**Background**

We equip search, fire and border teams with aircraft that look over a large area together. They need a long-endurance electric quadcopter that flies in groups, controlled over the 5G network, and carries each team's own sensor. Crews bring it by van and set it up in the field. We expect to take 200 aircraft a year.

**Goals**

- Hover for 1.2 hours without payload, on 600 W from a 22.2 V supply.
- Weigh 7.4 kg ready to fly, without payload.
- Carry a 2 kg payload, which may hang 200 mm deep while the aircraft stands on the ground.
- Get ready for flight, and change the battery, without tools.
- Keep an independent control link should 5G fail.

**Constraints**

- Rotors turning, it must fit a landing pad 1.8 m square.
- Packed, with propellers fitted, it must fit within 1,300 x 500 x 460 mm. The arms must stay put while it is carried.
- Existing payloads attach with four M3 screws on a 60 x 36 mm rectangle. They plug into an eight-pole panel socket with an M12 barrel, which gives battery voltage at 3 A, and Ethernet.
- Landings reach 3 g with payload, flat on the landing gear.
- It works outdoors in air up to 45 °C and in light rain.
- No wires may show outside the aircraft.
- The ground crew must be able to block the motors from starting. A failed contact in that device must not stop them in flight.

# The design

**Endurance sets the rotors**

I start from the hover. My tally of the pieces, still to be weighed, is 8.5 kg ready to fly, or 83 N. Four 28-inch propellers sweep 1.59 m², so the ideal power is 83 x √(83 / (2 x 1.225 x 1.59)) = 383 W. At 55 % overall efficiency that is 700 W. Over 1.2 hours it takes 840 Wh, so I choose a six-cell pack of 44 Ah: 22.2 x 44 = 977 Wh, 3.3 kg. Propellers of 22 inches would pack smaller, but hover power rises as the diameter falls: 700 x 28/22 = 890 W, and the same 840 Wh lasts 57 minutes.

The motors stand 1,200 mm apart on the diagonal. Neighbouring shafts are 863 mm apart across the aircraft and 834 mm along it, which leaves at least 122 mm between blade tips.

Each propeller sits directly on a flat outrunner of 150 rpm per volt, which gives 0.064 N m per ampere. Full thrust is 47 N at 1.7 N m and 27 A. Thrust and torque rise together, so hovering with 2 kg takes 1.7 x 25.8/47 = 0.93 N m, against 1.0 N m rated. Four motors lift 188 N against 103 N of loaded weight. Each has a sensorless 40 A controller. The shaft runs in two 6901 bearings, preloaded by a wave washer.

**Packing arms that are longer than the legs**

Plug-in arms would leave loose pieces and open connectors in the field. Arms folding downward don't fit: the front arm axis is 318 mm up, and the motor lies 372 mm beyond the fold. So the arms swing sideways through 131 degrees and lie along the body, the front pair pointing aft and the rear pair forward.

Both arms of a side then lie over the same line, 183 mm from the centre. They need two heights, and I set them 52 mm apart, which leaves 27 mm between the 25 mm tubes. An upright rear motor would hold its blades in the front arm's path, so the rear motors hang under their pods.

Each hinge has a 6 mm pin of 420 stainless steel in a tongue 16 mm high. Two packs of three disc springs squeeze the tongue. Three nested discs of 660 N give 2 kN, and friction on the tongue's two faces gives about 0.15 x 2,000 N x (3.5 + 4.3) mm = 2.3 N m. That keeps a folded arm where it is put while the aircraft is carried level. A shim picked in 0.1 mm steps sets the squeeze.

Across from the pin, a thumb lever hooks over an 8 degree wedge and draws the joint's faces together. A set screw in the hook takes out machining scatter. At full thrust the joint sees 47 N x 0.372 m = 17.5 N m.

The tubes are 7075-T6, 25 mm across with a 0.7 mm wall. Where the root tube enters the frame the moment is 47 x 0.488 = 23 N m, or 73 MPa over a section modulus of 316 mm³. Stiffness matters more: a plain tube of that length bends 6.5 mm at the motor under full thrust. A 20 mm tube of the same wall would bend 13 mm.

**A metal box inside a plastic skin**

The body could carry the arms in its skin, but formed plastic has about a thirtieth of aluminium's stiffness. So the flight loads stay in an inner frame. Two side webs, three decks and a former, all of 1.5 mm aluminium 6061, make a box. Two bulkheads, a leg beam and a tail bar cross it. The plates are laser-cut, and all but the lower deck have tabs or slots, so they locate each other without a large fixture. The lower deck is screwed on, and comes off with the power board.

The shell and top cover are vacuum-formed PC-ABS, with draft for the tool. The fairings and battery door are sintered nylon: their shapes are awkward to form, and 200 sets a year suit printing. Bulkheads, hinges, pods, leg sockets and tees are milled. Shafts, pins, bushes and liners are turned.

Every clamped tube has an aluminium liner inside, because a 0.7 mm wall would go oval. The locating screws stand in holes of the tubes and press on nothing.

**Legs and payload**

The payload posts end 233 mm above the floor. They sit 7 mm aft of the rotors' middle, close to the centre of mass. Each leg is a 20 x 0.7 mm tube splayed 20.5 degrees, clamped at the body and joined to a skid by a tee. An open skid end would take in water, so a rubber plug closes each of the four.

A flat 3 g landing at 10.5 kg puts 155 N on each leg. The skid lies 77 mm outboard of the leg clamp's mouth, so the tube sees 12 N m, or 63 MPa.

**Wires through a fold**

Each arm carries two 14 AWG silicone wires and a signal wire, with a plug at both ends. The bores along the arm are at least 19 mm, so a 16 x 8 mm plug passes. Loose turns in the arm tube hold 74 mm of slack, of which folding draws out 45 mm at most. A rubber grip at each end keeps that pull off the plugs.

At each motor, 3.5 mm of its leads would show between their seal and the coils. A wall 5 mm high, milled on the pod, hides all but the last 0.5 mm, and a gap in it, toward the motor's base, drains rain.

The 5G terminal, computer and backup receiver are fixed to the decks, and a 40 mm fan moves air past the first two. A safety button holds the four motor signals low before arming. Once the aircraft is armed, the power board locks the button out, so an open contact can't stop a motor.

**Order of work**

Boards and units go on the decks, the frame is closed, and it drops into the shell. Legs and fairings follow. Each arm is hinged and its latch set on the bench. Its lead is already plugged into the power board, so the arm is threaded over it and clamped from above. Pods, cover and battery come next, and the propellers last. To change the battery, the crew undoes two captive thumb screws, a plug and a strap.

**Check against the brief**

- Mass 7.4 kg: missed, at an estimated 8.5 kg. Aluminium plates and tubes, 0.8 kg in my tally, are the trade-off. They must become carbon, two fifths lighter, which saves 0.3 kg, and the pack shrink with the hover power, which saves 3.3 x (1 - (7.4/8.5)^1.5) = 0.6 kg. The milled parts must lose the other 0.2 kg; whether they can has to be worked out.
- Hover on 600 W: missed, at about 700 W. The 22.2 V supply is met. The lighter aircraft must cure the miss: 700 x (7.4/8.5)^1.5 = 569 W. The 55 % behind it is a guess and the electronics come on top, so the power is to be measured in hover.
- Hover for 1.2 hours: to be tested. On paper the rotors use 86 % of the pack, before the electronics take their share.
- Payload 2 kg: thrust suffices on paper, torque only just. The rear motors need 0.93 x 1.02 = 0.95 N m of the rated 1.0, on an estimated mass, so their temperature in loaded hover at 45 °C is to be measured before release.
- 200 mm under the payload face: met, 233 mm.
- Payload interface: met, with the four M3, the eight-pole socket, 3 A and Ethernet.
- Landing pad 1.8 m square: met, 1,574 x 1,545 mm.
- Packed size: met, about 1,139 x 446 x 410 mm with the blades in line with the arms, against 1,300 x 500 x 460 mm.
- Set-up and battery change without tools: met for the aircraft itself, missed for a payload, which takes a key to screw on. Knurled M3 screws must replace its own, if it has room for their heads and they pass a shake test.
- Arms staying put: to be tested. No brake holds the blades in line. A soft tie holds each propeller to its arm, and one strap, passed inside the blades, all four arms to the body. They come in the box, in red, so that none is left on for flight.
- Group flight over 5G: the terminal and computer are fitted; to be tested with several aircraft.
- Independent link: a 2.4 GHz receiver is wired straight to the flight controller; its range is to be tested.
- 3 g landing: the tubes are well within their strength, at 63 MPa against a yield of about 500 MPa; the bonded and clamped joints are to be tested.
- 45 °C and light rain: to be tested. The pods have gaskets and drains, but the body has open vents.
- Hidden wires: missed. With the arms folded, the leads cross the open joints in view, and the pod walls leave a slit of 0.5 mm at the motor leads. The buyer must say whether the first may show while packed, and whether the slit may stay.
- Motor block: provided; the lock-out is to be tested.

Some weak spots remain. A 3 g landing on the foam at one skid end puts 309 N into a leg, 142 mm along the skid and 77 mm outboard: √(44² + 24²) = 50 N m, or 260 MPa. That is about half the yield, and the test of the joints must include it. A tenth of a millimetre of hinge wear costs about a fifth of the squeeze, so a wear test must show when a hinge needs a thicker shim. The disc springs with their screw stand 8 mm proud of the ear. The latch screw needs resetting after about 0.2 mm of wear. Past that an arm can work loose in flight, so a wear test must set a limit mark beside each lever. I estimate the centre of mass 9 mm aft of the rotors' middle, so the rear motors carry about 4 % more than the front ones.

The model that follows has none of these changes yet, and all four hold up its release:

1. Wear out a latch and a hinge, and mark the latch's limit.
2. Redraw plates, tubes and milled parts, recheck their strength, resize the pack, weigh again, and measure the hover power and the rear motors' temperature with payload.
3. Ask the buyer about the joints and the slit.
4. Try out the strap, blade ties and knurled screws.

design.py (build123d, millimetres) builds the pieces and their assembly, and ends with product, the parts list, where each made piece names the folder of its shop programs. Its other words: bodies: what moves as one, the first standing still; joins: how the copies of a body hold; joints: a tree, each at 0 in the pose drawn; after: joints that move first; holds_by: the pair that keeps a setting, or hand, or load; flexible: thin and springy; stops: copies that meet at the end of a range; springs: their two ends; cables: drawn only; order: each copy with the way it comes from, and how far; show: about six seconds of the product at work; in_place: wound, tied or threaded where it sits; yearly: how many are made in a year; spec: the ratings, loads, sizes and flows of such a product; drives: what moves each axis; tools: tool points with their payload; balances: it walks, flies, swims or balances. Part 1 of 3:

FILE: design.py
"""5G swarm quadcopter. Nose toward -y, the aircraft's left toward +x, floor at z = 0."""

import functools
import math
from bisect import bisect
from itertools import accumulate

from build123d import *


# Layout
WHEELBASE, MOTOR_BEARING, SWEEP = 1200, 44, 41  # angles from the x axis: of the motor, of its arm
MOTOR_X = WHEELBASE / 2 * math.cos(math.radians(MOTOR_BEARING))
MOTOR_Y = WHEELBASE / 2 * math.sin(math.radians(MOTOR_BEARING))
FRONT_Z, REAR_Z = 318, 266  # arm axes
CORNERS = [(1, -1), (-1, -1), (-1, 1), (1, 1)]  # front left, front right, rear right, rear left
BLADE_ANGLES = [66, -48, 47, -48]
SIN, COS = math.sin(math.radians(SWEEP)), math.cos(math.radians(SWEEP))

# Shell, cover and tail door
HALF_W, NOSE_Y, DRAFT, EDGE_R, SKIN = 71, -134, 1, 8, 1.6
SEAM_Z, CHIN_Z, BELLY_Z = 354, 270, 234
SEAM_GAP, COVER_SKIN, SEAM_GASKET = 1, 1.2, 1.5
STEP_TOP_Y, STEP_FOOT_Y = -58, -21
TAIL_FOOT_Y, TAIL_CREST, TAIL_TOP_Y = 164, (191, 297), 172
DOOR_TOP_Y, DOOR_SILL = 163, (175, 272)  # the battery door's seam
DOOR_WALL, DOOR_GAP = 1.6, 0.6
DOME_Y, DOME_H, DOME_FADE, LID_H = -95, 54.5, 230, 22.3
CHANNEL, CHANNEL_HALF, CHANNEL_Y = 1.8, (5, 22), (100, 139)  # a shallow channel round the stub aerial: depth; floor and rim; where it fades in
ARM_HOLE_D, LEG_HOLE_D, AERIAL_HOLE_D = 38, 23.5, 6.5
VENT_X, VENT_D, INLET_PITCH = range(-20, 21, 10), 6, 8  # air enters under the chin and leaves under the tail
DOOR_VENT, DOOR_VENT_Z = (56, 3.5), (278, 284, 290)
# Fairing sections: x, y, angle of the plane, half width, half height
FAIRING_TIP, FAIRING_TIP_R, FAIRING_WALL, BOND = 408, 13.9, 1.3, 0.2
FAIRING_BORE, FAIRING_BORE_L = 25.4, 15  # the root tube slips through it
HOLLOW_START, HOLLOW_R = 5, 12.2  # the hollow starts inside that bore and flares out of it, which leaves a wall of 0.8 or more
FRONT_FAIRING = [(107, 134, 33, 18, 16.5), (88, 117, 18, 31, 20.5), (71, 99, 0, 58, 25), (61, 96, 0, 72, 28)]
REAR_FAIRING = [(107, 134, 33, 18, 17.5), (88, 121, 18, 28, 23), (71, 114, 0, 46, 27), (61, 113, 0, 56, 29)]

# Inner frame
PLATE, WEB_X, TAB, TAB_PLAY, RIB, WINDOW_R = 1.5, 63, 16, 0.1, 6, 3
FLOOR_Z = BELLY_Z + SKIN
BELLY_POST, LOWER_HALF, WEB_FOOT_Z = 14, 58, 248
LOWER_Z, TRAY_Z, UPPER_Z = FLOOR_Z + BELLY_POST, 282, SEAM_Z - 1  # undersides of the decks
LOWER_TOP, TRAY_TOP, DECK_TOP = LOWER_Z + PLATE, TRAY_Z + PLATE, UPPER_Z + PLATE
TRAY_TABS, UPPER_TABS = (-128, -54, -14, 30, 62, 140), (-128, -54, -4, 80, 145)
BULKHEAD_H, BEAM_Y, BEAM_T = 2 * (REAR_Z - LOWER_TOP), 96.5, 6
BOSS_NEAR, BOSS_END, BOSS_HEEL, BOSS_SIDE, BOSS_FLOOR = 69, 124, 52, 20.5, 2
FORMER_Y, FORMER_TAB_X = PLATE - BOSS_NEAR, 44  # its aft face
ROOT_END = 514  # from the motor to the inner end of the root tube
ROOT_PIN = 14  # from that end to its locating screw
ROOT_SEAT_D, ROOT_WAY_D, LEAD_HOLE_X, DRIVER_HOLE_D = 25.15, 19, 9, 11  # the seat takes drawn tube of 25 +-0.1
ROOT_FLARE, TUBE_LEAD = (0.8, 1), 0.4  # lead-ins: of a seat, on its radius and behind the bulkhead's face; of a tube's end
ROOT_SLIT, ROOT_SLIT_Z, ROOT_SLIT_SIDE = 2, 5.4, 5  # the slit parts the seat's floor too, into the way for the lead
PINCH_AT, PINCH_SIDE, PINCH_SEAT, PINCH_L = (506, 492), 16.5, 11.6, 12  # the screws that clamp a root tube
GROMMET, TAP_DEPTH, DRILL_DEPTH = (12, 8, BEAM_T), 7.5, 9  # hole, bore, panel; the frame's M3 holes
BULKHEAD_BOLTS = [(73.5, -11), (73.5, 11), (120, -11), (120, 1)]
CROSS_W, CROSS_BOLTS, CROSS_WINDOW, CROSS_WAIST, CROSS_FEET = 20, [(-6.5, 255), (6.5, 255)], (37, 24), (76, 10), (46, 6)
TAIL_BAR_Y, TAIL_BAR, DOOR_BOLT_X = 164, 8, 42
TAIL_BAR_Z = TRAY_Z - TAIL_BAR / 2
DOOR_SEAT_Y, DOOR_SCREW_L, KEEPER, KEEPER_ROOM = 187, 30, (5.5, 2.96, 0.8), 7
BELLY_BOLTS = [(sx * x, y) for x, y in ((50, -9), (53, 58), (48, 132)) for sx in (1, -1)]
COVER_POSTS, DOME_POST, LID_POST, POST_THREAD = [(7, -84), (-7, -84), (24, 134), (-24, 134)], 52, 22, 6
CLINCH_D = 4.2  # hole of an M3 clinch nut or standoff
PAYLOAD_Y, PAYLOAD_FACE, PAYLOAD_POST, PAYLOAD_SOCKET = 7, (60, 36), 18, (30, 134)  # four free M3 under the centre of mass
PAYLOAD_BOLTS = [(sx * PAYLOAD_FACE[0] / 2, PAYLOAD_Y + sy * PAYLOAD_FACE[1] / 2) for sx, sy in CORNERS]

# Battery and electronics
BATTERY, BATTERY_NOSE = (122, 190, 66), (3, 8)
PAD, PAD_T, CUSHION_T, PAD_FITTED = (24, 12), 3, 5, 2  # foam, squeezed by a third
BATTERY_Y = FORMER_Y + PAD_FITTED
FRONT_PAD_X, SIDE_PAD_Y, CUSHIONS = 51, (-50, 96), [(sx * 34, y) for y in (-4, 118) for sx in (1, -1)]
STRAP_W, STRAP_T, STRAP_Z, STRAP_POST, STRAP_LAP = 20, 1.5, 310, (110, 118), 70
PDB_Y, PDB_POST, PDB_T, PDB_HALF, PDB_CORNER = 52, 6, 2, (47, 34), (13, 15)
PDB_Z, PDB_BOLTS = LOWER_Z + PDB_POST, [(sx * x, y) for x, y in ((43, 23), (22, 82)) for sx in (1, -1)]
COMPUTER_LEAD, MODEM_LEAD, FAN_LEAD, PAYLOAD_LEAD = (16, 22), (-8, 22), (-16, 22), (43, 40)  # their sockets on the power board
PILOT_LEAD, BUTTON_LEAD, SENSOR_LEAD = (0, 32.5), (-9.5, 68.5), (9.5, 68.5)
XT60, XT60_SOCKET, XT60_PLUG = (16, 8), 16, 14  # XT60I, lying flat
FRONT_PLUG, REAR_PLUG = (30, 47.5), 554  # the sockets' backs; REAR_PLUG: from its motor
XT60_PITCH, XT60_PIN, XT60_PIN_AT, TERMINAL_PITCH, TERMINAL_PIN = 7.2, 3, 3, 3.6, 1.9
MAIN_PLUG_Y, MAIN_BOLT_X, SENSOR_Y, LEAD_X, LEAD_Z, TERMINAL_Y = 151, 17, 118, 8, 262, 26
NOSE_BOX_Y, NOSE_BOLTS, EAR_T = -161, [(sx * 32, sy * 18) for sx, sy in CORNERS], 2
COMPUTER_BOLT_X = 43
COMPUTER_BOLTS = [(sx * COMPUTER_BOLT_X, NOSE_BOX_Y) for sx in (1, -1)]
FAN, FAN_T, FAN_PITCH, FAN_BORE, FAN_HUB, FAN_Y = 40, 10, 32, 37.4, 21, -117
FAN_BOLTS = [(sx * FAN_PITCH / 2, FAN_Y + sy * FAN_PITCH / 2) for sx, sy in CORNERS]
PILOT_Y, PILOT_PLATE, DAMPER_H, DAMPER_AT = -46, 2, 6, [(sx * 21, sy * 21) for sx, sy in CORNERS]
PILOT_BOLT_X, GNSS_Y, GNSS_BOLT_X, GNSS_POST, RADIO_Y = 12, -113, 29, 10, 105
GNSS_BOLTS = [(sx * GNSS_BOLT_X, GNSS_Y) for sx in (1, -1)]
STUB_Y, AERIAL = 154, (41, 257)
AERIAL_X, AERIAL_LENGTH, KNUCKLE_SLEEVE = 108, 160, (11.6, 28)
SMA_D, SMA_THREAD, SMA_MATED, JACK_BACK, JACK_SLOT = 6.35, 11, 5, 6, 9  # SMA bulkhead jack, 1/4-36: 7.8 stands free of its nut
CAMERA_D, BUTTON_D, BUTTON_X, BUTTON_Z, PANEL_SEAL = 20, 12, -36, 254, 0.85  # their 1 mm washers, squeezed

# Arm; sizes along it count from the fold, outward
ARM_D, ARM_WALL, FOLD = 25, 0.7, 372  # FOLD: from the motor to the fold
COLLAR_D, SPIGOT_D, SPIGOT, HINGE_BORE, LINER_BORE, MOUTH_R = 26.5, 23.3, 28, 20, 19, 1.5
SOCKET_L, HEAD_L = 18, 24
PIN_Y, PIN_D, KNUCKLE_R, TONGUE, TONGUE_L, CORNER_R = 19.5, 6, 6, 16, 16, 2.6
EAR_Z, EAR_HALF, EAR_BORE, RELIEF_Y, SIDE_PLAY = COLLAR_D / 2, 6.5, 8, 11, 0.06
BUSH_FLANGE, DISC, DISC_CONE, NESTED = (11, 0.8), (12.5, 6.2, 0.7), 0.3, 3  # DIN 2093 A 12.5: two packs of three, rim to rim, in the open on the upper ear
DISC_PACK, DISC_SET, FOLD_SHIM = NESTED * DISC[2] + DISC_CONE, 0.45, (12, 6, 0.5)  # the shim is picked, in steps of 0.1, for a squeeze of 0.4 to 0.5: 2 kN
SLOT = TONGUE + 2 * BUSH_FLANGE[1]
PIN_TOP, PIN_THREAD = EAR_Z + FOLD_SHIM[2] + 2 * DISC_PACK - DISC_SET, 6.5
KEY_Z, KEY_TIP, KEY_L, KEYWAY = (SLOT / 2 + EAR_Z) / 2, 2.8, 12, (2.1, 2.6, 0.4)  # a dog-point screw keys the pin; KEYWAY: width, floor from the axis, room above the dog
FOLD_ANGLE = 90 + SWEEP
FOLD_STOP = (KNUCKLE_R + EAR_HALF * SIN) / COS
LATCH_PIVOT, LATCH_PIN_D, LATCH_IN, LATCH_T = (20, -16), 2.5, -20, 3.5
LATCH_NOSE, LATCH_TAIL, LATCH_WIDE, LATCH_NARROW, TAIL_PAD = -16, 59, 20, 12, (4, 0.7)
CATCH, WEDGE, TOOTH_Y, CATCH_BACK, CATCH_RAMP = (-9.5, -17), 8, -18.5, -11.8, 4  # the hook's screw meets the catch on a self-locking wedge
HOOK_X, HOOK_TIP, HOOK_LEAD, LATCH_SCREW = -10.8, -13.5, 1.2, (5, 6)
LATCH_BLOCK, LUG, LUG_FLOOR, LUG_SLOT_X = (-19, 9), (6, 6.6), -12, 14
LATCH_ANGLE = 9.95  # the pad of the tail meets the tube
SPRING_X, SPRING_D, SPRING_WIRE, SPRING_POCKET = 40, 9, 0.9, 2.5
SPRING_FITTED = -LATCH_IN + SPRING_POCKET - ARM_D / 2
SOCKET_PIN_X = -30
POWER_D, SIGNAL_D = 3.5, 1.6  # silicone wire of 14 and of 24 AWG
LEAD = [(-XT60_PITCH / 2, POWER_D, "red silicone"), (0, SIGNAL_D, "white silicone"), (XT60_PITCH / 2, POWER_D, "black silicone")]  # an arm's wires: place in their row, size, finish
COIL_R, COIL_TURNS, COIL_X, COIL_EASE = 9.5, 3.75, (54, 284), 40  # their slack, in the arm tube
GRIP_SEAT_D, GRIP_T, GRIP_TIGHT, GRIP_SLIT = 21, 8, (0.4, 0.3), 0.25  # GRIP_TIGHT: in its seat, and on a wire

# Pod; x from the motor axis outward, z from the tube axis toward the motor
POD_IN, POD_OUT, POD_HALF, POD_R, POD_WALL = -38, 36, 20.5, 12, 1.5
POD_TOP, POD_ROOF, LID_Z, LID_T, GASKET = 11, 8, -8, 1.5, 0.8
POSTS, FLANGE_HALF = [(x, s * 23.5) for x in (23, -33) for s in (1, -1)], 27
CLAMP_END, CLAMP_GAP, CLAMP_HALF, CLAMP_R, CLAMP_SEAT, CLAMP_EAVE = -76, 8, 19.5, 14.2, 11.5, 12
CLAMP_BOLT_X, CLAMP_BOLT_Y, POD_PIN_X, RIB_END = (-53, -70), 16, -61, -34
CLAMP_BORE, JAW_W, JAW_Z = 25.1, 6.6, 0.5  # the jaws of the two halves close round the tube, 1 mm apart; their screws take 0.8 N m
TROUGH_Z = (ARM_D - CLAMP_BORE) / 2
POD_GROOVES, GROOVE_W, GROOVE_DEPTH, GROOVE_X, GROOVE_CUTTER = (-4, 0, 4), 1.5, 0.6, (-21, 14), 16
FIN_X, FIN_T, FIN_HALF, FIN_H = [-32 + 7 * k for k in range(6)], 1.8, 11, 4.5
ESC_BOLTS, LAMP_X, BOARD_BOLT_Y, BOARD_BOSS, BOARD_T = (-30, 3), 19, 14.5, 3, 1.6
LAMP_PADS = (-5.5, 10.9), (-5.5, 8.5)  # plus and minus, on the lamp board
LENS, WINDOW, LENS_RECESS = (17, 30), (12, 20), 0.5
PHASE_X, PHASE_D, PHASE_CIRCLE, PHASE_GROMMET, REGISTER = 26, 3, 3.6, (12, 8, POD_TOP - POD_ROOF), 2  # three flying leads of 16 AWG
PHASE_WALL, PHASE_WALL_H, PHASE_WALL_GAP = (17, 14.6), 5, 4  # it hides those leads, and ends 0.5 short of the coils; the gap faces the motor's base and drains rain
MR60, MR60_SOCKET, MR60_PLUG, MR60_PITCH, PHASE_SOCKET_X = (20, 8), 10, 12, 6, -28  # MR60, lying flat
POD_SOCKET_X, NOTCH_PLAY, DRAIN_D, DRAIN_X, DRAIN_Z = -31, 0.2, 2.5, -27, (-5.3, 6.5)  # a drain at the bottom, whichever way up

# Motor, on the pod's axes
BELL_D, RING_Z, STATOR_D, STACK, SLOTS, MAGNETS = 80, (17.5, 31), 72, (19.5, 27.5), 36, 42
BASE_D, BASE_PILOT_D, BASE_BOSS_D, BASE_TOP = 46, 27, 30, 30  # inside of the motor
MOTOR_PCD, PROP_PCD, PROP_PILOT_D = 36, 20, 10  # four M4; four M3
SHAFT_D, BEARING_D, BEARING_W, BEARING_Z = 12, 24, 6, (14, 24)  # 6901
SHAFT_HEAD_D, SHAFT_HEAD, WASHER_T, SHIM_D = 14, 2, 1.2, 16  # the shim lies inside the circle of the propeller's screws
WAVE, WAVE_HIGH, WAVE_ROOM = (23.6, 19.8, 0.3), 1.2, 1  # it preloads the bearings, and holds them so while their bond cures
BELL_UNDER, BELL_SPOKES, BELL_SPOKE_W, BELL_WINDOW = 31, 6, 6, (18, 35)
PROP_SEAT, HUB_D, HUB_T, CAP_D, CAP_T = 36, 32, 8, 26, 3
# Blade of a 28 x 9.2 propeller: radius, chord, thickness, pitch angle, sweep, rise
BLADE = [(6, 26, 6.4, 0, 0, 0), (24, 27, 6.4, 2, 0, 0), (44, 31, 6, 12, 1, 0.5), (66, 50, 6, 21, 0, 0), (90, 66, 5.5, 22, -4.5, -1.5), (116, 68, 5.2, 19.5, -5.5, -2),
         (146, 64, 4.8, 16.5, -5, -1.5), (178, 59, 4.4, 14, -4, -1), (210, 54, 4, 12.5, -3, -0.5), (242, 49, 3.5, 11, -2, 0), (274, 43, 3, 9.5, -1, 0),
         (302, 38, 2.6, 8.5, -0.5, 0), (324, 33, 2.3, 8, 0, 0), (342, 27, 1.9, 7.5, -1, 0), (355.5, 14, 1.2, 7, -6, -0.5)]

# Landing gear; lengths along the leg count from the skid's axis
SKID_X, LEG_Y, SPLAY, FOAM_D, FOAM_L, FOAM_R = 177, 7, 20.5, 38, 96, 3
SKID_L, LEG_D, LEG_WALL, LEG_SEAT_D = 380, 20, 0.7, 20.15  # the tee's seats take drawn tube of 20 +-0.1
LEG_PLAY = 0.05  # the socket is bored to 20 H7, and the tube's top is turned so much smaller
LEG_FOOT, SLEEVE_END, LEG_TOP, LEG_LOCK, LEG_LINER = 12, 221, 252, 238, (18.4, 16, 28)
STRIP_W, STRIP_OUT, STRIP_TOP, STRIP_FADE = 12, 17.5, 244, 250  # the raised strip on the sleeve, which is slit
LEG_PINCH, LEG_PINCH_OUT, SLIT, LEG_SLIT_IN, LEG_SLIT_END, LEG_SAW = (226, 239), 13.75, 1.2, 9, 240, 32
TEE_W, TEE_H, TEE_L, TEE_BOLTS = 22.6, 44, 25, (21, 36)
TEE_EDGE_R, TEE_CROOK_R = {1: 8, -1: 10}, 5.5
TEE_RIB_W, TEE_RIB_H, TEE_SPOT_D = 6.4, 1.5, 7  # the rib on its outer face, in which the screws' heads lie
SLEEVE_R, SLEEVE_FLAT, SLEEVE_EDGE_R, SLEEVE_W, ELBOW_Z = 12, 14, 6, 25, 268
SHOULDER_X, NECK_D, TENON, TENON_L, LEG_BOLT_SEAT = 70.3, 22, (14, 16), 14, 90

SKID_Z = FOAM_D / 2
ELBOW = (ELBOW_Z - SKID_Z) / math.cos(math.radians(SPLAY))
ELBOW_X = SKID_X - ELBOW * math.sin(math.radians(SPLAY))
WEB_OUT = WEB_X + PLATE
BASE = (Align.CENTER, Align.CENTER, Align.MIN)
TOP = (Align.CENTER, Align.CENTER, Align.MAX)


def arm_y(x):
    """Where a rear arm's axis passes x."""
    return MOTOR_Y - (MOTOR_X - x) * SIN / COS


def wall_x(z):
    """The outside of the shell's side wall."""
    return HALF_W - (SEAM_Z - z) * math.tan(math.radians(DRAFT))


def on_arm(s, side=0):
    """Plan point s inboard of the rear left motor, and so far to the front of its arm."""
    return MOTOR_X - s * COS + side * SIN, MOTOR_Y - s * SIN - side * COS


def facing(point, way):
    """A place whose z points along way."""
    return Location(Plane(point, z_dir=way))


def pod_at(sx, sy):
    return Location(Plane((sx * MOTOR_X, sy * MOTOR_Y, FRONT_Z if sy < 0 else REAR_Z), x_dir=(sx * COS, sy * SIN, 0), z_dir=(0, 0, -sy)))


def fold_at(sx, sy):
    """The fold's frame: x along the arm, the pin on +y, the latch on -y."""
    return pod_at(sx, sy) * Pos(-FOLD, 0, 0) * Rot(0 if sx > 0 else 180, 0, 0)


def leg_at(sx):
    """At the skid's axis: z up the leg, x outward."""
    return Pos(sx * SKID_X, LEG_Y, SKID_Z) * Rot(0, 0, 0 if sx > 0 else 180) * Rot(0, -SPLAY, 0)


def bolt_circle(d, count=4, start=45):
    return [(d / 2 * math.cos(a := math.radians(start + 360 * k / count)), d / 2 * math.sin(a)) for k in range(count)]


def tangent_from(point, r, way):
    """Where a line from point touches the circle r about the origin."""
    a = math.atan2(point[1], point[0]) + way * math.acos(r / math.hypot(*point))
    return r * math.cos(a), r * math.sin(a)


def corners_at(sketch, *points):
    return [v for v in sketch.vertices() if any(math.hypot(v.X - x, v.Y - y) < 0.01 for x, y in points)]


STEP_NORMAL = Vector(0, BELLY_Z - CHIN_Z, STEP_TOP_Y - STEP_FOOT_Y).normalized()
CAMERA_AT = facing((0, (STEP_TOP_Y + STEP_FOOT_Y) / 2, (CHIN_Z + BELLY_Z) / 2), STEP_NORMAL)
TAIL_RISE = (TAIL_CREST[0] - TAIL_FOOT_Y) / (TAIL_CREST[1] - BELLY_Z)
TAIL_LEAN = (TAIL_CREST[0] - TAIL_TOP_Y) / (SEAM_Z - TAIL_CREST[1])
TAIL_NORMAL = Vector(0, 1, -TAIL_RISE).normalized()
BUTTON_AT, *VENTS = [facing((x, TAIL_FOOT_Y + TAIL_RISE * (BUTTON_Z - BELLY_Z), BUTTON_Z), TAIL_NORMAL) for x in (BUTTON_X, *VENT_X)]
INLETS = [facing((x, FAN_Y + y, CHIN_Z), (0, 0, -1)) for x, y in [(0, 0), *bolt_circle(2 * INLET_PITCH, 6, 0), *bolt_circle(4 * INLET_PITCH, 12, 0)]]
PAYLOAD_AT = facing((*PAYLOAD_SOCKET, BELLY_Z), (0, 0, -1))
SIDES = [Location(), Rot(0, 0, 180)]
AERIALS = [Pos(0, *AERIAL) * side * Pos(wall_x(AERIAL[1]), 0, 0) * Rot(0, DRAFT, 0) for side in SIDES]
JACKS = [place * Rot(0, 90, 0) for place in AERIALS]


# ---------------------------------------------------------------- skin


@functools.cache
def hull(inset=0.0, top=SEAM_Z, crest=True):
    """The body below the seam, inset from its outside; without the crest the tail runs on upward."""
    high = top + 10
    tail = [TAIL_CREST, (TAIL_TOP_Y - TAIL_LEAN * (high - SEAM_Z), high)] if crest else [(TAIL_FOOT_Y + TAIL_RISE * (high - BELLY_Z), high)]
    bends = [((STEP_TOP_Y, CHIN_Z), 8), ((STEP_FOOT_Y, BELLY_Z), 12), ((TAIL_FOOT_Y, BELLY_Z), 12)] + [(TAIL_CREST, 40)] * crest
    half = HALF_W - inset + (top - SEAM_Z) * math.tan(math.radians(DRAFT))
    with BuildSketch() as side:
        Polygon((-230, CHIN_Z), *[p for p, _ in bends[:3]], *tail, (-230, high), align=None)
        for point, r in bends:
            fillet(corners_at(side, point), r)
        if inset:
            offset(amount=-inset, kind=Kind.INTERSECTION)
    with BuildPart() as body:
        with BuildSketch(Plane.XY.offset(top)):
            with Locations((0, NOSE_Y)):
                Circle(half)
                Rectangle(2 * half, 400, align=(Align.CENTER, Align.MIN))
        extrude(amount=BELLY_Z - 5 - top, taper=DRAFT)
        extrude(Plane.YZ * side.sketch, amount=100, both=True, mode=Mode.INTERSECT)
        walls = [f for f in body.faces() if abs(f.normal_at().Z + math.sin(math.radians(DRAFT))) < 1e-3]
        rim = [e for f in walls for e in f.edges()]
        fillet([e for e in rim if sum(e.is_same(k) for k in rim) == 1 and e.center().Z < top - 0.1], EDGE_R - inset)
    return body.part


def door_room(gap=0.0):
    """All that lies behind the door's seam, drawn back from it by gap."""
    lean = (DOOR_SILL[0] - DOOR_TOP_Y) / (SEAM_Z - DOOR_SILL[1])
    with BuildPart() as room:
        with BuildSketch(Plane.YZ):
            Polygon((DOOR_SILL[0] + gap, DOOR_SILL[1] + gap), (240, DOOR_SILL[1] + gap), (240, SEAM_Z + 10), (DOOR_TOP_Y - 10 * lean + gap, SEAM_Z + 10), align=None)
        extrude(amount=100, both=True)
    return room.part


def shell_holes():
    """Place on the outside (z outward) and diameter of each hole in the shell."""
    wall = lambda sx, y, z: facing((sx * wall_x(z), y, z), (sx, 0, 0))
    floor = lambda points, d: [(facing((x, y, BELLY_Z), (0, 0, -1)), d) for x, y in points]
    return ([(wall(sx, sy * arm_y(HALF_W - 1), FRONT_Z if sy < 0 else REAR_Z), ARM_HOLE_D) for sx, sy in CORNERS]
            + [(wall(sx, LEG_Y, ELBOW_Z), LEG_HOLE_D) for sx in (1, -1)] + [(place, AERIAL_HOLE_D) for place in JACKS] + floor(BELLY_BOLTS, 3.4) + floor(PAYLOAD_BOLTS, 5)
            + [(CAMERA_AT, CAMERA_D + 0.5), (BUTTON_AT, BUTTON_D + 0.4), (PAYLOAD_AT, BUTTON_D + 0.4)] + [(place, VENT_D) for place in VENTS + INLETS])


RIM = Plane.XY.offset(SEAM_Z - SEAM_GAP / 2)


def make_shell():
    outer, inner, door, holes = hull(crest=False), hull(SKIN, SEAM_Z + 1, False), door_room(), shell_holes()
    with BuildPart() as shell:
        add(outer)
        add(inner, mode=Mode.SUBTRACT)
        add(door, mode=Mode.SUBTRACT)
        split(bisect_by=RIM, keep=Keep.BOTTOM)
        for place, d in holes:
            with Locations(place):
                Cylinder(d / 2, 10, mode=Mode.SUBTRACT)
    return shell.part


def fade(v, start, end):
    """Runs smoothly from 0 at start to 1 at end."""
    return (1 - math.cos(math.pi * min(max((v - start) / (end - start), 0), 1))) / 2


def arch(y, half, low, high, n):
    """A section of the cover: a superellipse of fullness n that leans in by 3 degrees for draft."""
    lean = min(0.05 * (high - low), 0.5 * half)
    turns = [k * math.pi / 400 for k in range(401)]
    rise = [abs(math.sin(t)) ** (2 / n) if 0 < k < 400 else 0 for k, t in enumerate(turns)]
    fine = [Vector((half - lean * r) * math.copysign(abs(math.cos(t)) ** (2 / n), math.cos(t)), y, low + (high - low) * r) for t, r in zip(turns, rise)]
    run = [0, *accumulate((b - a).length for a, b in zip(fine, fine[1:]))]
    spots = [(bisect(run, s := run[-1] * k / 20) - 1, s) for k in range(1, 20)]
    points = [fine[0], *(fine[i] + (fine[i + 1] - fine[i]) * ((s - run[i]) / (run[i + 1] - run[i])) for i, s in spots), fine[-1]]
    points = [p - Vector(0, 0, CHANNEL * fade(y, *CHANNEL_Y) * (1 - fade(abs(p.X), *CHANNEL_HALF))) for p in points]
    ways = [Vector(-lean, 0, way * (high - low)).normalized() * (run[-1] / 20) for way in (1, -1)]
    return Wire([Edge.make_spline(points, ways, parameters=list(range(21)), scale=False), Edge.make_line(fine[-1], fine[0])])


@functools.cache
def dome(inset=0.0):
    """The cover as a solid, inset from its outside: a round dome over the nose that fades into a flat lid."""
    r, sections = HALF_W - inset, []
    nose = [(NOSE_Y - r * math.cos(a), r * math.sin(a)) for a in (math.radians(6 + 10.5 * k) for k in range(8))]
    for y, half in nose + [(NOSE_Y + 13 * k, r) for k in range(26)]:
        if y < DOME_Y:
            share, high = 1, (DOME_H - inset) * (1 - ((DOME_Y - y) / (DOME_Y - NOSE_Y + r)) ** 2) ** 0.6
        else:
            share = 1 - fade(y, DOME_Y, DOME_Y + DOME_FADE)
            high = LID_H + (DOME_H - LID_H) * share - inset
        sections.append(arch(y, half, SEAM_Z - 0.2 * bool(inset), SEAM_Z + high, 2 + 2.5 * (1 - share) ** 2))
    back = Plane((0, TAIL_TOP_Y, SEAM_Z), z_dir=(0, 1, TAIL_LEAN)).offset(-inset)
    with BuildPart() as lid:
        add(Solid.make_loft(sections))
        split(bisect_by=back, keep=Keep.BOTTOM)
        fillet(lid.faces().sort_by(Axis.Y)[-1].edges().filter_by(lambda e: e.center().Z > SEAM_Z + 1), EDGE_R - inset)
    return lid.part


def on_cover(x, y, inset=0.0):
    """The point of the cover's outside, or of its inside, above x, y."""
    hits = [p for f in dome(inset).faces() for p, _ in f.find_intersection_points(Axis((x, y, SEAM_Z), (0, 0, 1)))]
    return Vector(x, y, max(p.Z for p in hits))


def cover_holes():
    return [(on_cover(x, y), 3.4) for x, y in COVER_POSTS] + [(on_cover(0, STUB_Y), 6.5)]


def make_cover():
    outer, inner, holes = dome(), dome(COVER_SKIN), cover_holes()
    with BuildPart() as cover:
        add(outer)
        add(inner, mode=Mode.SUBTRACT)
        split(bisect_by=RIM.offset(SEAM_GAP))
        for point, d in holes:
            with Locations(point):
                Cylinder(d / 2, 8, mode=Mode.SUBTRACT)
    return cover.part


def make_cover_gasket():
    with BuildPart() as gasket:
        with BuildSketch():
            for half, mode in ((HALF_W - 0.1, Mode.ADD), (HALF_W - SKIN - 0.3, Mode.SUBTRACT)):
                with Locations((0, NOSE_Y)):
                    Circle(half, mode=mode)
                    Rectangle(2 * half, DOOR_TOP_Y - 1 - NOSE_Y, align=(Align.CENTER, Align.MIN), mode=mode)
        extrude(amount=SEAM_GASKET)
    return gasket.part


def make_tail_door():
    outer, inner, room = hull(), hull(DOOR_WALL, SEAM_Z + 1), door_room(DOOR_GAP)
    lip_out, lip_in, lip_room = hull(SKIN + DOOR_GAP), hull(SKIN + DOOR_GAP + DOOR_WALL, SEAM_Z + 1), door_room(-4)
    root, clip, rim = door_room(1), hull(0.8), door_room(3)
    with BuildPart() as lips:  # they reach inside the shell's side walls
        add(lip_out)
        add(clip & root)
        add(lip_in, mode=Mode.SUBTRACT)
        add(lip_room, mode=Mode.INTERSECT)
        add(rim, mode=Mode.SUBTRACT)
        with Locations((0, 170, 318)):
            Box(150, 60, 56, mode=Mode.INTERSECT)
    with BuildPart() as door:
        add(outer)
        add(inner, mode=Mode.SUBTRACT)
        add(room, mode=Mode.INTERSECT)
        add(lips.part)
        split(bisect_by=RIM, keep=Keep.BOTTOM)
        with Locations(*[facing((sx * DOOR_BOLT_X, TAIL_BAR_Y + TAIL_BAR / 2, TAIL_BAR_Z), (0, 1, 0)) for sx in (1, -1)]):
            Cylinder(4.8, DOOR_SEAT_Y - TAIL_BAR_Y - TAIL_BAR / 2, align=BASE)
            Cylinder(1.7, 30, align=BASE, mode=Mode.SUBTRACT)
            Cylinder(KEEPER[0] / 2 + 0.4, KEEPER_ROOM, align=BASE, mode=Mode.SUBTRACT)
        with BuildSketch(Plane.XZ.offset(-TAIL_BAR_Y)):
            with Locations(*[(0, z) for z in DOOR_VENT_Z]):
                SlotOverall(*DOOR_VENT)
        extrude(amount=-40, mode=Mode.SUBTRACT)
    return door.part


@functools.cache
def fairing(sy):
    """The left fairing at the front (-1) or the rear (1), bonded to the shell; a separate piece"""
    z, rows = (FRONT_Z, FRONT_FAIRING) if sy < 0 else (REAR_Z, REAR_FAIRING)
    rows = [(*on_arm(FAIRING_TIP), SWEEP, FAIRING_TIP_R, FAIRING_TIP_R), *rows]
    planes = [Plane((x, sy * y, z), x_dir=(-sy * math.sin(a := math.radians(turn)), math.cos(a), 0), z_dir=(math.cos(a), sy * math.sin(a), 0)) for x, y, turn, _, _ in rows]
    body = hull(-BOND)
    with BuildPart() as cone:
        for inset, mode in ((0, Mode.ADD), (FAIRING_WALL, Mode.SUBTRACT)):
            for k, (plane, row) in enumerate(zip(planes, rows)):
                neck = inset and k == 0
                radii = (HOLLOW_R, HOLLOW_R) if neck else (row[3] - inset * (1 + 0.4 * k), row[4] - inset * 1.05)
                with BuildSketch(plane.offset(-HOLLOW_START if neck else -0.5 * bool(inset))):
                    Ellipse(*radii)
            loft(mode=mode)
        with Locations(planes[0]):
            Cylinder(FAIRING_BORE / 2, 2 * FAIRING_BORE_L, mode=Mode.SUBTRACT)
        add(body, mode=Mode.SUBTRACT)
    return cone.part


def make_front_left_fairing():
    return fairing(-1)


def make_front_right_fairing():
    return mirror(fairing(-1), Plane.YZ)


def make_rear_left_fairing():
    return fairing(1)


def make_rear_right_fairing():
    return mirror(fairing(1), Plane.YZ)


# ---------------------------------------------------------------- inner frame


def window(x, y, width, length):
    with BuildSketch() as opening:
        with Locations((x, y)):
            RectangleRounded(width, length, min(8, width / 4, length / 4))
    return opening.sketch


def braced(x, y, width, length):
    """The four windows that a cross of ribs leaves in a bay."""
    with BuildSketch() as bay:
        with Locations((x, y)):
            Rectangle(width, length)
            for way in (1, -1):
                Rectangle(width + length, RIB, rotation=way * math.degrees(math.atan2(length, width)), mode=Mode.SUBTRACT)
        fillet(bay.vertices(), WINDOW_R)
    return bay.sketch


def deck(outline, windows, holes, rows=(), reach=0):
    """A laser-cut plate. Holes are (x, y, d); tabs stand out to reach at the rows, and a deck with tabs is slotted for the former."""
    with BuildPart() as plate:
        with BuildSketch():
            add(outline)
            if rows:
                with Locations(*[(0, y) for y in rows]):
                    Rectangle(2 * reach, TAB)
                with Locations(*[(sx * FORMER_TAB_X, FORMER_Y - PLATE / 2) for sx in (1, -1)]):
                    Rectangle(TAB + 2 * TAB_PLAY, PLATE + 2 * TAB_PLAY, mode=Mode.SUBTRACT)
            add(windows, mode=Mode.SUBTRACT)
            for x, y, d in holes:
                with Locations((x, y)):
                    Circle(d / 2, mode=Mode.SUBTRACT)
        extrude(amount=PLATE)
    return plate.part


def both_sides(half):
    """A polygon from its left half, listed from front to rear."""
    return [*half, *[(-x, y) for x, y in reversed(half)]]


def at_roots(sy, *points):
    """Points (from the motor, to the side) at both front or both rear arms, in the order of the arms."""
    return [(sx * x, sy * y) for sx in (-sy, sy) for x, y in (on_arm(*p) for p in points)]


def root_pins(sy):
    return at_roots(sy, (ROOT_END - ROOT_PIN, 0))


def root_pinches(sy):
    return at_roots(sy, *[(s, -PINCH_SIDE) for s in PINCH_AT])


def sized(d, *groups):
    return [(x, y, d) for points in groups for x, y in points]


BULKHEAD_FEET = [(24, BEAM_Y), (-24, BEAM_Y), *at_roots(1, (486, -PINCH_SIDE))]
BEAM_FEET = [(sx * CROSS_FEET[0], LEG_Y + sy * CROSS_FEET[1]) for sx, sy in CORNERS]


def make_lower_deck():
    """Screwed on from below, it comes off with the power board."""
    with BuildSketch() as outline:
        Polygon(*both_sides([(LOWER_HALF, -17.5), (LOWER_HALF, 138), (42, 138), (42, 124)]), align=None)
        fillet(outline.vertices(), 3)
    windows = [window(0, 3.5, 48, 29), braced(0, 53.5, 96, 45), window(0, 106.5, 92, 11)]
    return deck(outline.sketch, windows, sized(3.4, BELLY_BOLTS, BULKHEAD_FEET, BEAM_FEET) + sized(CLINCH_D, PAYLOAD_BOLTS, PDB_BOLTS))


def make_battery_tray():
    with BuildSketch() as outline:
        Polygon(*both_sides([(40, -186), (WEB_X, -146), (WEB_X, TAIL_BAR_Y + TAIL_BAR / 2)]), align=None)
        fillet(outline.vertices(), 3)
    windows = [window(0, NOSE_BOX_Y, 70, 40), window(41, FAN_Y, 32, 38), window(-41, FAN_Y, 32, 38), window(0, -83, 108, 20), braced(0, -33, 110, 58),
               window(0, 64, 100, 90), window(0, 141, 100, 40)]
    holes = sized(CLINCH_D, COMPUTER_BOLTS) + sized(4.5, FAN_BOLTS) + sized(FAN_BORE, [(0, FAN_Y)]) + sized(DRIVER_HOLE_D, root_pins(1), root_pinches(1))
    return deck(outline.sketch, windows, holes, TRAY_TABS, WEB_OUT)


def make_upper_deck():
    lip = HALF_W - SKIN - 0.6  # its nose and tabs stand behind the seam
    with BuildSketch() as outline:
        with Locations((0, NOSE_Y)):
            Circle(lip)
        with Locations((0, -143)):
            Rectangle(200, 100, align=(Align.CENTER, Align.MIN), mode=Mode.SUBTRACT)
            Rectangle(2 * WEB_X, 143 + 168, align=(Align.CENTER, Align.MIN))
    windows = [window(0, NOSE_BOX_Y - 3, 52, 62), window(0, GNSS_Y, 46, 32), braced(0, -36, 110, 52), braced(0, 41, 110, 78), window(0, 108, 26, 44), window(0, 152, 110, 22)]
    windows += [window(sx * x, y, width, length) for sx in (1, -1) for x, y, width, length in ((23, -83, 20, 18), (47, -128, 20, 22))]
    screws = [(x, NOSE_BOX_Y + y) for x, y in NOSE_BOLTS] + COVER_POSTS[:2] + GNSS_BOLTS
    driven = [p for sy in (1, -1) for p in root_pins(sy) + root_pinches(sy)] + COMPUTER_BOLTS
    return deck(outline.sketch, windows, sized(3.4, screws) + sized(CLINCH_D, COVER_POSTS[2:]) + sized(DRIVER_HOLE_D, driven), UPPER_TABS, lip)


def make_former():
    """It keeps the frame's box square, and stops the battery. Drawn flat: its y is the height."""
    middle = (TRAY_TOP + UPPER_Z) / 2
    with BuildSketch() as outline:
        with Locations((0, middle)):
            Rectangle(2 * WEB_X, UPPER_Z - TRAY_TOP)
            with Locations((FORMER_TAB_X, 0), (-FORMER_TAB_X, 0)):
                Rectangle(TAB, DECK_TOP - TRAY_Z)
        with Locations((0, FRONT_Z)):
            Rectangle(2 * WEB_OUT, TAB)
    return deck(outline.sketch, [braced(0, middle, 2 * FRONT_PAD_X - PAD[1], 58)], [])


def make_pilot_plate():
    with BuildPart() as plate:
        with BuildSketch():
            RectangleRounded(54, 54, 6)
            with Locations((PILOT_BOLT_X, 0), (-PILOT_BOLT_X, 0)):
                Circle(1.7, mode=Mode.SUBTRACT)
            with Locations((0, 15), (0, -15)):
                SlotOverall(26, 12, mode=Mode.SUBTRACT)
        extrude(amount=PILOT_PLATE)
    return plate.part


def web_bolts():
    """y and z of the screws through a side web."""
    return ([(sy * y, z0 + z) for sy, z0 in ((-1, FRONT_Z), (1, REAR_Z)) for y, z in BULKHEAD_BOLTS]
            + [(LEG_Y + y, z) for y, z in CROSS_BOLTS] + [(TAIL_BAR_Y, TAIL_BAR_Z)])


def make_side_web():
    """Drawn flat: its x is the aircraft's y, its y the height."""
    slots = [(y, z + PLATE / 2) for rows, z in ((TRAY_TABS, TRAY_Z), (UPPER_TABS, UPPER_Z)) for y in rows]
    truss = [((-42, 291), (-2, 291), (-42, 336)), ((12, 292), (46, 346), (-36, 346)), ((26, 291), (98, 291), (58, 342)), ((72, 346), (104, 346), (104, 334), (82, 334)),
             ((STRAP_POST[1], 291), (160, 291), (151, 346), (STRAP_POST[1], 346)), ((128, 255), (150, 255), (157, 270), (128, 274))]
    with BuildPart() as web:
        with BuildSketch() as flat:
            Polygon((-142, 276), (-54, 276), (-24, WEB_FOOT_Z), (157, WEB_FOOT_Z), (171, 274), (171, 288), (159, 359), (-142, 359), align=None)
            fillet(flat.vertices(), 4)
            with Locations(*slots):
                Rectangle(TAB + 2 * TAB_PLAY, PLATE + 2 * TAB_PLAY, mode=Mode.SUBTRACT)
            with Locations((FORMER_Y - PLATE / 2, FRONT_Z)):
                Rectangle(PLATE + 2 * TAB_PLAY, TAB + 2 * TAB_PLAY, mode=Mode.SUBTRACT)
            with Locations(*[(sy * arm_y(WEB_X + PLATE / 2), z) for sy, z in ((-1, FRONT_Z), (1, REAR_Z))]):
                SlotOverall(36.5, ARM_D + 1, mode=Mode.SUBTRACT)
            with Locations((LEG_Y, ELBOW_Z)):
                RectangleRounded(TENON[0] + 0.4, TENON[1] + 0.4, 3, mode=Mode.SUBTRACT)
            with Locations((AERIAL[0], WEB_FOOT_Z)):  # it slips over the aerial's jack
                SlotCenterToCenter(2 * (AERIAL[1] - WEB_FOOT_Z), JACK_SLOT, rotation=90, mode=Mode.SUBTRACT)
            with Locations((STRAP_POST[0] - STRAP_T, STRAP_Z)):
                SlotCenterToCenter(STRAP_W + 1, 2 * STRAP_T, rotation=90, mode=Mode.SUBTRACT)
            with Locations(*web_bolts()):
                Circle(1.7, mode=Mode.SUBTRACT)
            for corners in truss:
                with BuildSketch(mode=Mode.SUBTRACT) as opening:
                    Polygon(*corners, align=None)
                    fillet(opening.vertices(), WINDOW_R)
        extrude(amount=PLATE)
    return web.part


def root_mouth(sx):
    """In a bulkhead: the root tube's inner end, z outward along the arm."""
    x, y = on_arm(ROOT_END)
    return facing((sx * x, y, 0), (sx * COS, SIN, 0))


def root_flare(sx, share):
    """A rim of the lead-in at a seat's slanted mouth, from its foot (0) to the bulkhead's face (1): its plane and its two radii."""
    x, r = WEB_X - ROOT_FLARE[1] * (1 - share), ROOT_SEAT_D / 2 + ROOT_FLARE[0] * share
    return Plane((sx * x, arm_y(x), 0), x_dir=(0, 1, 0), z_dir=(sx, 0, 0)), r / COS, r


def frame_threads(places):
    """Blind M3 holes; z points out of the metal."""
    with BuildPart() as holes:
        with Locations(*places):
            Cylinder(1.5, TAP_DEPTH, align=TOP)
            Cylinder(1.25, DRILL_DEPTH, align=TOP)
    return holes.part


def root_slit(sx):
    """Plan of the saw cut that frees a clamp's upper jaw."""
    return [(sx * x, y) for x, y in (on_arm(s, -side) for s, side in ((520, ROOT_SLIT_SIDE), (465, ROOT_SLIT_SIDE), (465, 32), (520, 32)))][::sx]


BOSS_TIP = on_arm(ROOT_END + BOSS_FLOOR, -BOSS_SIDE)


def from_tip(y, slope):
    return BOSS_TIP[0] + (y - BOSS_TIP[1]) * slope, y


BOSS_PLAN = [BOSS_TIP, from_tip(BOSS_NEAR, -SIN / COS), (WEB_X, BOSS_NEAR), (WEB_X, BOSS_END), (BOSS_HEEL, BOSS_END), (BOSS_HEEL, BOSS_TIP[1] + (BOSS_HEEL - BOSS_TIP[0]) * SIN / COS)]


def make_bulkhead():
    """Two slit clamps on a blade; drawn as the rear one, at the height of the arms' axes."""
    half, boss, heel = BULKHEAD_H / 2, BOSS_PLAN[1:], BOSS_PLAN[-1]
    crooks = [from_tip(BEAM_Y - BEAM_T / 2, -SIN / COS), from_tip(BEAM_Y + BEAM_T / 2, COS / SIN)]
    threads = frame_threads([facing((sx * WEB_X, y, z), (sx, 0, 0)) for y, z in BULKHEAD_BOLTS for sx in (1, -1)] + [facing((x, y, -half), (0, 0, -1)) for x, y in BULKHEAD_FEET])
    with BuildPart() as bulkhead:
        with BuildSketch(Plane.XY.offset(-half)) as plan:
            Polygon(*both_sides([crooks[0], *boss, crooks[1]]), align=None)
            fillet(corners_at(plan, *[(sx * x, y) for x, y in (*crooks, heel) for sx in (1, -1)]), 7.5)
        extrude(amount=half + ROOT_SLIT_Z)
        with BuildSketch() as jaws:
            Polygon(*BOSS_PLAN, align=None)
            fillet(corners_at(jaws, heel), 7.5)
            mirror(about=Plane.YZ)
        extrude(amount=half)
        with Locations(root_mouth(1), root_mouth(-1)):
            Cylinder(ROOT_SEAT_D / 2, 60, align=BASE, mode=Mode.SUBTRACT)
            Cylinder(ROOT_WAY_D / 2, 2 * BOSS_FLOOR + 1, mode=Mode.SUBTRACT)
        for sx in (1, -1):
            for plane, *radii in (root_flare(sx, -0.5), root_flare(sx, 1.5)):
                with BuildSketch(plane):
                    Ellipse(*radii)
            loft(ruled=True, mode=Mode.SUBTRACT)
        with BuildSketch(Plane.XY.offset(ROOT_SLIT_Z)):
            for sx in (1, -1):
                Polygon(*root_slit(sx), align=None)
        extrude(amount=ROOT_SLIT, dir=(0, 0, 1), mode=Mode.SUBTRACT)
        with Locations(*[(x, y, 0) for x, y in root_pins(1)]):
            Cylinder(1.5, BULKHEAD_H, align=BASE, mode=Mode.SUBTRACT)
        with Locations(*[(x, y, PINCH_SEAT) for x, y in root_pinches(1)]):
            Cylinder(3, half, align=BASE, mode=Mode.SUBTRACT)
            for r, depth in ((1.7, PINCH_SEAT - ROOT_SLIT_Z), (1.5, PINCH_L + 1.5), (1.25, PINCH_L + 3)):
                Cylinder(r, depth, align=TOP, mode=Mode.SUBTRACT)
        add(threads, mode=Mode.SUBTRACT)
        with Locations(*[facing((sx * LEAD_HOLE_X, BEAM_Y, LEAD_Z - REAR_Z), (0, 1, 0)) for sx in (1, -1)]):
            Cylinder(GROMMET[0] / 2, 2 * BEAM_T, mode=Mode.SUBTRACT)
    return bulkhead.part

def make_leg_beam():
    """Drawn about the legs' tenons."""
    low, high, floor = LOWER_TOP - ELBOW_Z, TRAY_Z - ELBOW_Z, WEB_OUT - TENON_L - 0.5
    threads = frame_threads([facing((sx * WEB_X, y, z - ELBOW_Z), (sx, 0, 0)) for y, z in CROSS_BOLTS for sx in (1, -1)] + [facing((x, y - LEG_Y, low), (0, 0, -1)) for x, y in BEAM_FEET])
    with BuildPart() as beam:
        with BuildSketch(Plane.XZ):
            with Locations((0, (low + high) / 2)):
                Rectangle(2 * WEB_X, high - low)
                with GridLocations(CROSS_WINDOW[0] + 8, 0, 2, 1):
                    RectangleRounded(*CROSS_WINDOW, 5.5, mode=Mode.SUBTRACT)
        extrude(amount=CROSS_W / 2, both=True)
        with GridLocations(0, CROSS_WAIST[1] + CROSS_W, 1, 2):
            Box(CROSS_WAIST[0], CROSS_W, 60, mode=Mode.SUBTRACT)
        for sx in (1, -1):
            with BuildSketch(Plane.YZ.offset(sx * floor)):
                RectangleRounded(TENON[0] + 0.06, TENON[1] + 0.06, 3.03)
            extrude(amount=sx * TENON_L, mode=Mode.SUBTRACT)
            with Locations(facing((sx * floor, 0, 0), (sx, 0, 0))):
                Cylinder(2.5, 15, align=TOP, mode=Mode.SUBTRACT)
        add(threads, mode=Mode.SUBTRACT)
    return beam.part


def make_tail_bar():
    threads = frame_threads([facing((sx * WEB_X, 0, 0), (sx, 0, 0)) for sx in (1, -1)])
    with BuildPart() as bar:
        Box(2 * WEB_X, TAIL_BAR, TAIL_BAR)
        for x, d in ((DOOR_BOLT_X, CLINCH_D), (MAIN_BOLT_X, 3)):
            with Locations(*[facing((sx * x, 0, 0), (0, 1, 0)) for sx in (1, -1)]):
                Cylinder(d / 2, 2 * TAIL_BAR, mode=Mode.SUBTRACT)
        add(threads, mode=Mode.SUBTRACT)
    return bar.part


def ring(outer, inner, height):
    with BuildPart() as part:
        with BuildSketch():
            Circle(outer / 2)
            if inner:
                Circle(inner / 2, mode=Mode.SUBTRACT)
        extrude(amount=height)
    return part.part


def foam_pad(thickness):
    with BuildPart() as pad:
        with BuildSketch():
            RectangleRounded(*PAD, 2)
        extrude(amount=thickness)
    return pad.part


def make_battery_pad():
    return foam_pad(PAD_T)


def make_battery_cushion():
    return foam_pad(CUSHION_T)


def make_dome_post():
    end = [(1.5, 0), (1.5, POST_THREAD), (1.25, POST_THREAD), (1.25, POST_THREAD + 2), (0, POST_THREAD + 2.45)]
    return revolved((3, DOME_POST), (3, 0), *end, *[(r, DOME_POST - z) for r, z in reversed(end)])


PDB_OUTLINE = both_sides([(PDB_HALF[0], -PDB_HALF[1]), (PDB_HALF[0], PDB_HALF[1] - PDB_CORNER[1]), (PDB_HALF[0] - PDB_CORNER[0], PDB_HALF[1])])


def make_power_board():
    with BuildPart() as board:
        with BuildSketch():
            Polygon(*PDB_OUTLINE, align=None)
            with Locations(*[(x, y - PDB_Y) for x, y in PDB_BOLTS]):
                Circle(1.6, mode=Mode.SUBTRACT)
            with Locations(*[Pos(0, -PDB_Y) * place for place in XT60_FEET]), GridLocations(XT60_PITCH, 0, 2, 1):
                Circle(XT60_PIN / 2, mode=Mode.SUBTRACT)
            with Locations((LEAD_X, TERMINAL_Y), (-LEAD_X, TERMINAL_Y)), GridLocations(TERMINAL_PITCH, TERMINAL_PITCH, 3, 3):
                Circle(TERMINAL_PIN / 2, mode=Mode.SUBTRACT)
        extrude(amount=PDB_T)
    return board.part


# ---------------------------------------------------------------- arms


def tube(d, wall, length, through=(), one_wall=(), leads=(), fit=None):
    """Along x from 0. Holes are (x, d): through both walls along z, or through the wall on -y. leads: the ends, 0 or 1, that go into a clamp; fit: (d, length) to which they are turned."""
    with BuildPart() as part:
        with BuildSketch(Plane.YZ):
            Circle(d / 2)
            Circle(d / 2 - wall, mode=Mode.SUBTRACT)
        extrude(amount=length)
        for end in leads:
            if fit:
                with BuildSketch(Plane.YZ.offset(end * length)):
                    Circle(d)
                    Circle(fit[0] / 2, mode=Mode.SUBTRACT)
                extrude(amount=fit[1], both=True, mode=Mode.SUBTRACT)
            chamfer(part.faces().sort_by(Axis.X)[-end].outer_wire().edges(), TUBE_LEAD)
        for x, hole in through:
            with Locations((x, 0, 0)):
                Cylinder(hole / 2, 2 * d, mode=Mode.SUBTRACT)
        for x, hole in one_wall:
            with Locations(facing((x, 0, 0), (0, -1, 0))):
                Cylinder(hole / 2, d, align=BASE, mode=Mode.SUBTRACT)
    return part.part


ROOT_TUBE = ARM_D, ARM_WALL, ROOT_END - FOLD - SOCKET_L, [(ROOT_PIN, 3.1)], [(ROOT_END - FOLD + SOCKET_PIN_X, 3.1)], [0]
ARM_TUBE = ARM_D, ARM_WALL, FOLD + POD_IN - HEAD_L, [(FOLD + POD_PIN_X - HEAD_L, 3.1)], [(SPRING_X - HEAD_L, 3.1)]
LEG_TUBE = LEG_D, LEG_WALL, LEG_TOP - LEG_FOOT, [(t - LEG_FOOT, 3.2) for t in TEE_BOLTS] + [(LEG_LOCK - LEG_FOOT, 3.1)], [], [1]
LEG_FIT = LEG_D - LEG_PLAY, LEG_TOP - SLEEVE_END
SKID_TUBE = LEG_D, LEG_WALL, SKID_L, [], []


def make_root_tube():
    return tube(*ROOT_TUBE)


def make_arm_tube():
    return tube(*ARM_TUBE)


def liner(outer, bore, length, seat=0):
    """Bonded into a tube, it bears a clamp; the tube's locating screw stands in its cross hole. seat: the depth of the shoulder for a lead's grip."""
    with BuildPart() as sleeve:
        Cylinder(outer / 2, length)
        Cylinder(bore / 2, length, mode=Mode.SUBTRACT)
        if seat:
            with Locations((0, 0, length / 2)):
                Cylinder(GRIP_SEAT_D / 2, seat, align=TOP, mode=Mode.SUBTRACT)
            chamfer(sleeve.faces().sort_by(Axis.Z)[-1].inner_wires()[0].edges(), 0.5)
        Cylinder(1.55, 2 * outer, rotation=(90, 0, 0), mode=Mode.SUBTRACT)
    return sleeve.part


POD_GRIP_X = POD_SOCKET_X - XT60_SOCKET - XT60_PLUG - GRIP_T  # the grip stands right behind the pod's plug, which can't back out
TUBE_LINER = SPIGOT_D, LINER_BORE, SPIGOT, POD_PIN_X + SPIGOT / 2 - POD_GRIP_X
ROOT_LINER = SPIGOT_D, LINER_BORE, SPIGOT, GRIP_T


def make_tube_liner():
    return liner(*TUBE_LINER)


def make_root_liner():
    return liner(*ROOT_LINER)


def lead_grip(row):
    """Slit, so that it slips over an arm's wires, which lie so far off its axis. Its liner squeezes it shut, and the shoulder takes the pull of folding."""
    with BuildPart() as grip:
        with BuildSketch():
            Circle((GRIP_SEAT_D + GRIP_TIGHT[0]) / 2)
            for across, d, _ in LEAD:
                with Locations((across, row)):
                    Circle((d - GRIP_TIGHT[1]) / 2, mode=Mode.SUBTRACT)
            with Locations((LEAD[0][0], row)):
                Rectangle(GRIP_SEAT_D, GRIP_SLIT, align=(Align.MIN, Align.CENTER), mode=Mode.SUBTRACT)
        extrude(amount=GRIP_T)
    return grip.part


ROOT_ROW = REAR_Z - PDB_Z - PDB_T - XT60[1] / 2  # in line with a rear arm's plug


def make_root_grip():
    return lead_grip(ROOT_ROW)


def make_pod_grip():
    return lead_grip(POD_LEAD_Z)


def make_leg_liner():
    return liner(*LEG_LINER)


def wing(y, z, r=COLLAR_D / 2):
    """Corners of a block that stands out from the circle r to y, z high each way, with flanks tangent to it."""
    ty, tz = tangent_from((abs(y), z), r, 1)
    ty = math.copysign(ty, y)
    return [(0, 0), (ty, -tz), (y, -z), (y, z), (ty, tz)][::1 if y > 0 else -1]


def on_wedge(y):
    """The point at y of the catch's face, on which the hook's screw bears."""
    return CATCH[0] - (y - CATCH[1]) * math.tan(math.radians(WEDGE)), y


ON_CATCH = facing((*CATCH, 0), (-math.cos(math.radians(WEDGE)), -math.sin(math.radians(WEDGE)), 0))


def lead_way(part):
    """The two ends of a fold's bore: at the joint face, and in the spigot."""
    return sorted((e for e in part.edges().filter_by(GeomType.CIRCLE) if abs(e.radius - HINGE_BORE / 2) < 0.01), key=lambda e: abs(e.arc_center.X))


def make_fold_socket():
    with BuildPart() as socket:
        with BuildSketch(Plane.YZ):
            Circle(COLLAR_D / 2)
            Rectangle(PIN_Y + EAR_HALF, 2 * EAR_Z, align=(Align.MIN, Align.CENTER))
            Polygon(*wing(TOOTH_Y, 7), align=None)
        extrude(amount=-SOCKET_L)
        with BuildSketch(Plane.YZ.offset(-SOCKET_L)):
            Circle(SPIGOT_D / 2)
        extrude(amount=-SPIGOT)
        chamfer(socket.edges().sort_by(Axis.X)[0], 0.5)
        with Locations(Plane.YZ):
            Cylinder(HINGE_BORE / 2, 120, mode=Mode.SUBTRACT)
        fillet(lead_way(socket)[0], MOUTH_R)
        chamfer(lead_way(socket)[-1], 0.5)
        with BuildSketch(Plane.XY) as ears:
            with Locations((0, PIN_Y)):
                Rectangle(EAR_HALF, 2 * EAR_HALF, align=(Align.MIN, Align.CENTER))
            fillet(ears.vertices().group_by(Axis.X)[-1], KNUCKLE_R)
        extrude(amount=EAR_Z, both=True)
        with BuildSketch(Plane.YZ.offset(-FOLD_STOP)):  # the slot's floor stops the folded arm
            with Locations((RELIEF_Y, 0)):
                RectangleRounded(20, SLOT, CORNER_R, align=(Align.MIN, Align.CENTER))
        extrude(amount=30, mode=Mode.SUBTRACT)
        with BuildSketch(Plane.XY):  # the catch: a wedge behind, a ramp in front
            Polygon((-SOCKET_L, CATCH_BACK), (-SOCKET_L, TOOTH_Y - 1), on_wedge(TOOTH_Y - 1), on_wedge(CATCH_BACK), align=None)
            Polygon((-CATCH_RAMP, TOOTH_Y), (0, TOOTH_Y), (0, TOOTH_Y + CATCH_RAMP), align=None)
        extrude(amount=15, both=True, mode=Mode.SUBTRACT)
        with Locations((0, PIN_Y, 0)):
            Cylinder(EAR_BORE / 2, 30, mode=Mode.SUBTRACT)
        with Locations(*[facing((0, PIN_Y, z), (-1, 0, 0)) for z in (KEY_Z, -KEY_Z)]):  # the pin's key goes into the ear that lies below
            Cylinder(1.5, SOCKET_L, align=BASE, mode=Mode.SUBTRACT)
        with Locations(facing((SOCKET_PIN_X, 0, 0), (0, -1, 0))):
            Cylinder(1.5, 13, align=BASE, mode=Mode.SUBTRACT)
    return socket.part


def make_fold_head():
    crook = math.sqrt((COLLAR_D / 2) ** 2 - (TONGUE / 2) ** 2)
    with BuildPart() as head:
        with BuildSketch(Plane.YZ):
            Circle(COLLAR_D / 2)
            Polygon(*wing(*LATCH_BLOCK), align=None)
        extrude(amount=HEAD_L)
        with BuildSketch(Plane.YZ) as root:  # tongue
            Circle(COLLAR_D / 2)
            Rectangle(PIN_Y + KNUCKLE_R, TONGUE, align=(Align.MIN, Align.CENTER))
            fillet(corners_at(root, (crook, TONGUE / 2), (crook, -TONGUE / 2)), 7.1)
        extrude(amount=TONGUE_L)
        with Locations((0, PIN_Y, 0)):
            Cylinder(KNUCKLE_R, TONGUE)
        with BuildSketch(Plane.YZ.offset(HEAD_L)):
            Circle(SPIGOT_D / 2)
        extrude(amount=SPIGOT)
        chamfer(head.edges().sort_by(Axis.X)[-1], 0.5)
        with Locations(Plane.YZ):
            Cylinder(HINGE_BORE / 2, 120, mode=Mode.SUBTRACT)
        fillet(lead_way(head)[0], MOUTH_R)
        chamfer(lead_way(head)[-1], 0.5)
        with BuildSketch(Plane.XZ.offset(-LUG_FLOOR)):  # fork for the latch
            with Locations((LUG_SLOT_X, 0)):
                RectangleRounded(20, LATCH_NARROW + 2 * SIDE_PLAY, CORNER_R, align=(Align.MIN, Align.CENTER))
        extrude(amount=10, mode=Mode.SUBTRACT)
        with Locations((0, PIN_Y, 0)):
            Cylinder(PIN_D / 2, 30, mode=Mode.SUBTRACT)
        with Locations(LATCH_PIVOT):
            Cylinder(LATCH_PIN_D / 2 + 0.015, 30, mode=Mode.SUBTRACT)
        with Locations(facing((SPRING_X, 0, 0), (0, -1, 0))):
            Cylinder(1.5, 13, align=BASE, mode=Mode.SUBTRACT)
    return head.part


PIN_PLAY, PIN_LEAD = 0.015, 0.4
PIN_PROFILE = [(PIN_D / 2 - PIN_PLAY - PIN_LEAD, PIN_TOP), (PIN_D / 2 - PIN_PLAY, PIN_TOP - PIN_LEAD), (PIN_D / 2 - PIN_PLAY, -TONGUE / 2), (EAR_BORE / 2 - PIN_PLAY, -TONGUE / 2), (EAR_BORE / 2 - PIN_PLAY, -EAR_Z)]


def make_fold_pin():
    """The disc springs draw its shoulder up, and so clamp the tongue against the bush: the hinge has no end play, and stays where it is set.
    The key in its foot takes the hinge's friction and the torque of the screw, 2.5 N m; the keyway is closed above, so the pin can't drop out."""
    blank = revolved(*PIN_PROFILE, (0, -EAR_Z), (0, PIN_TOP - PIN_THREAD - 2.1), (1.65, PIN_TOP - PIN_THREAD - 1.5), (1.65, PIN_TOP - PIN_THREAD), (2, PIN_TOP - PIN_THREAD), (2, PIN_TOP))
    width, floor, room = KEYWAY
    with BuildPart() as pin:
        add(blank)
        with BuildSketch(Plane.YZ.offset(-floor)):
            with Locations((0, -EAR_Z)):
                SlotCenterToCenter(2 * (EAR_Z - KEY_Z + room), width, rotation=90)
        extrude(amount=-EAR_BORE, mode=Mode.SUBTRACT)
    return pin.part


BUSH_PROFILE = [(EAR_BORE / 2 - 0.32, EAR_Z), (EAR_BORE / 2 - 0.02, EAR_Z - 0.3), (EAR_BORE / 2 - 0.02, SLOT / 2), (BUSH_FLANGE[0] / 2, SLOT / 2), (BUSH_FLANGE[0] / 2, TONGUE / 2)]
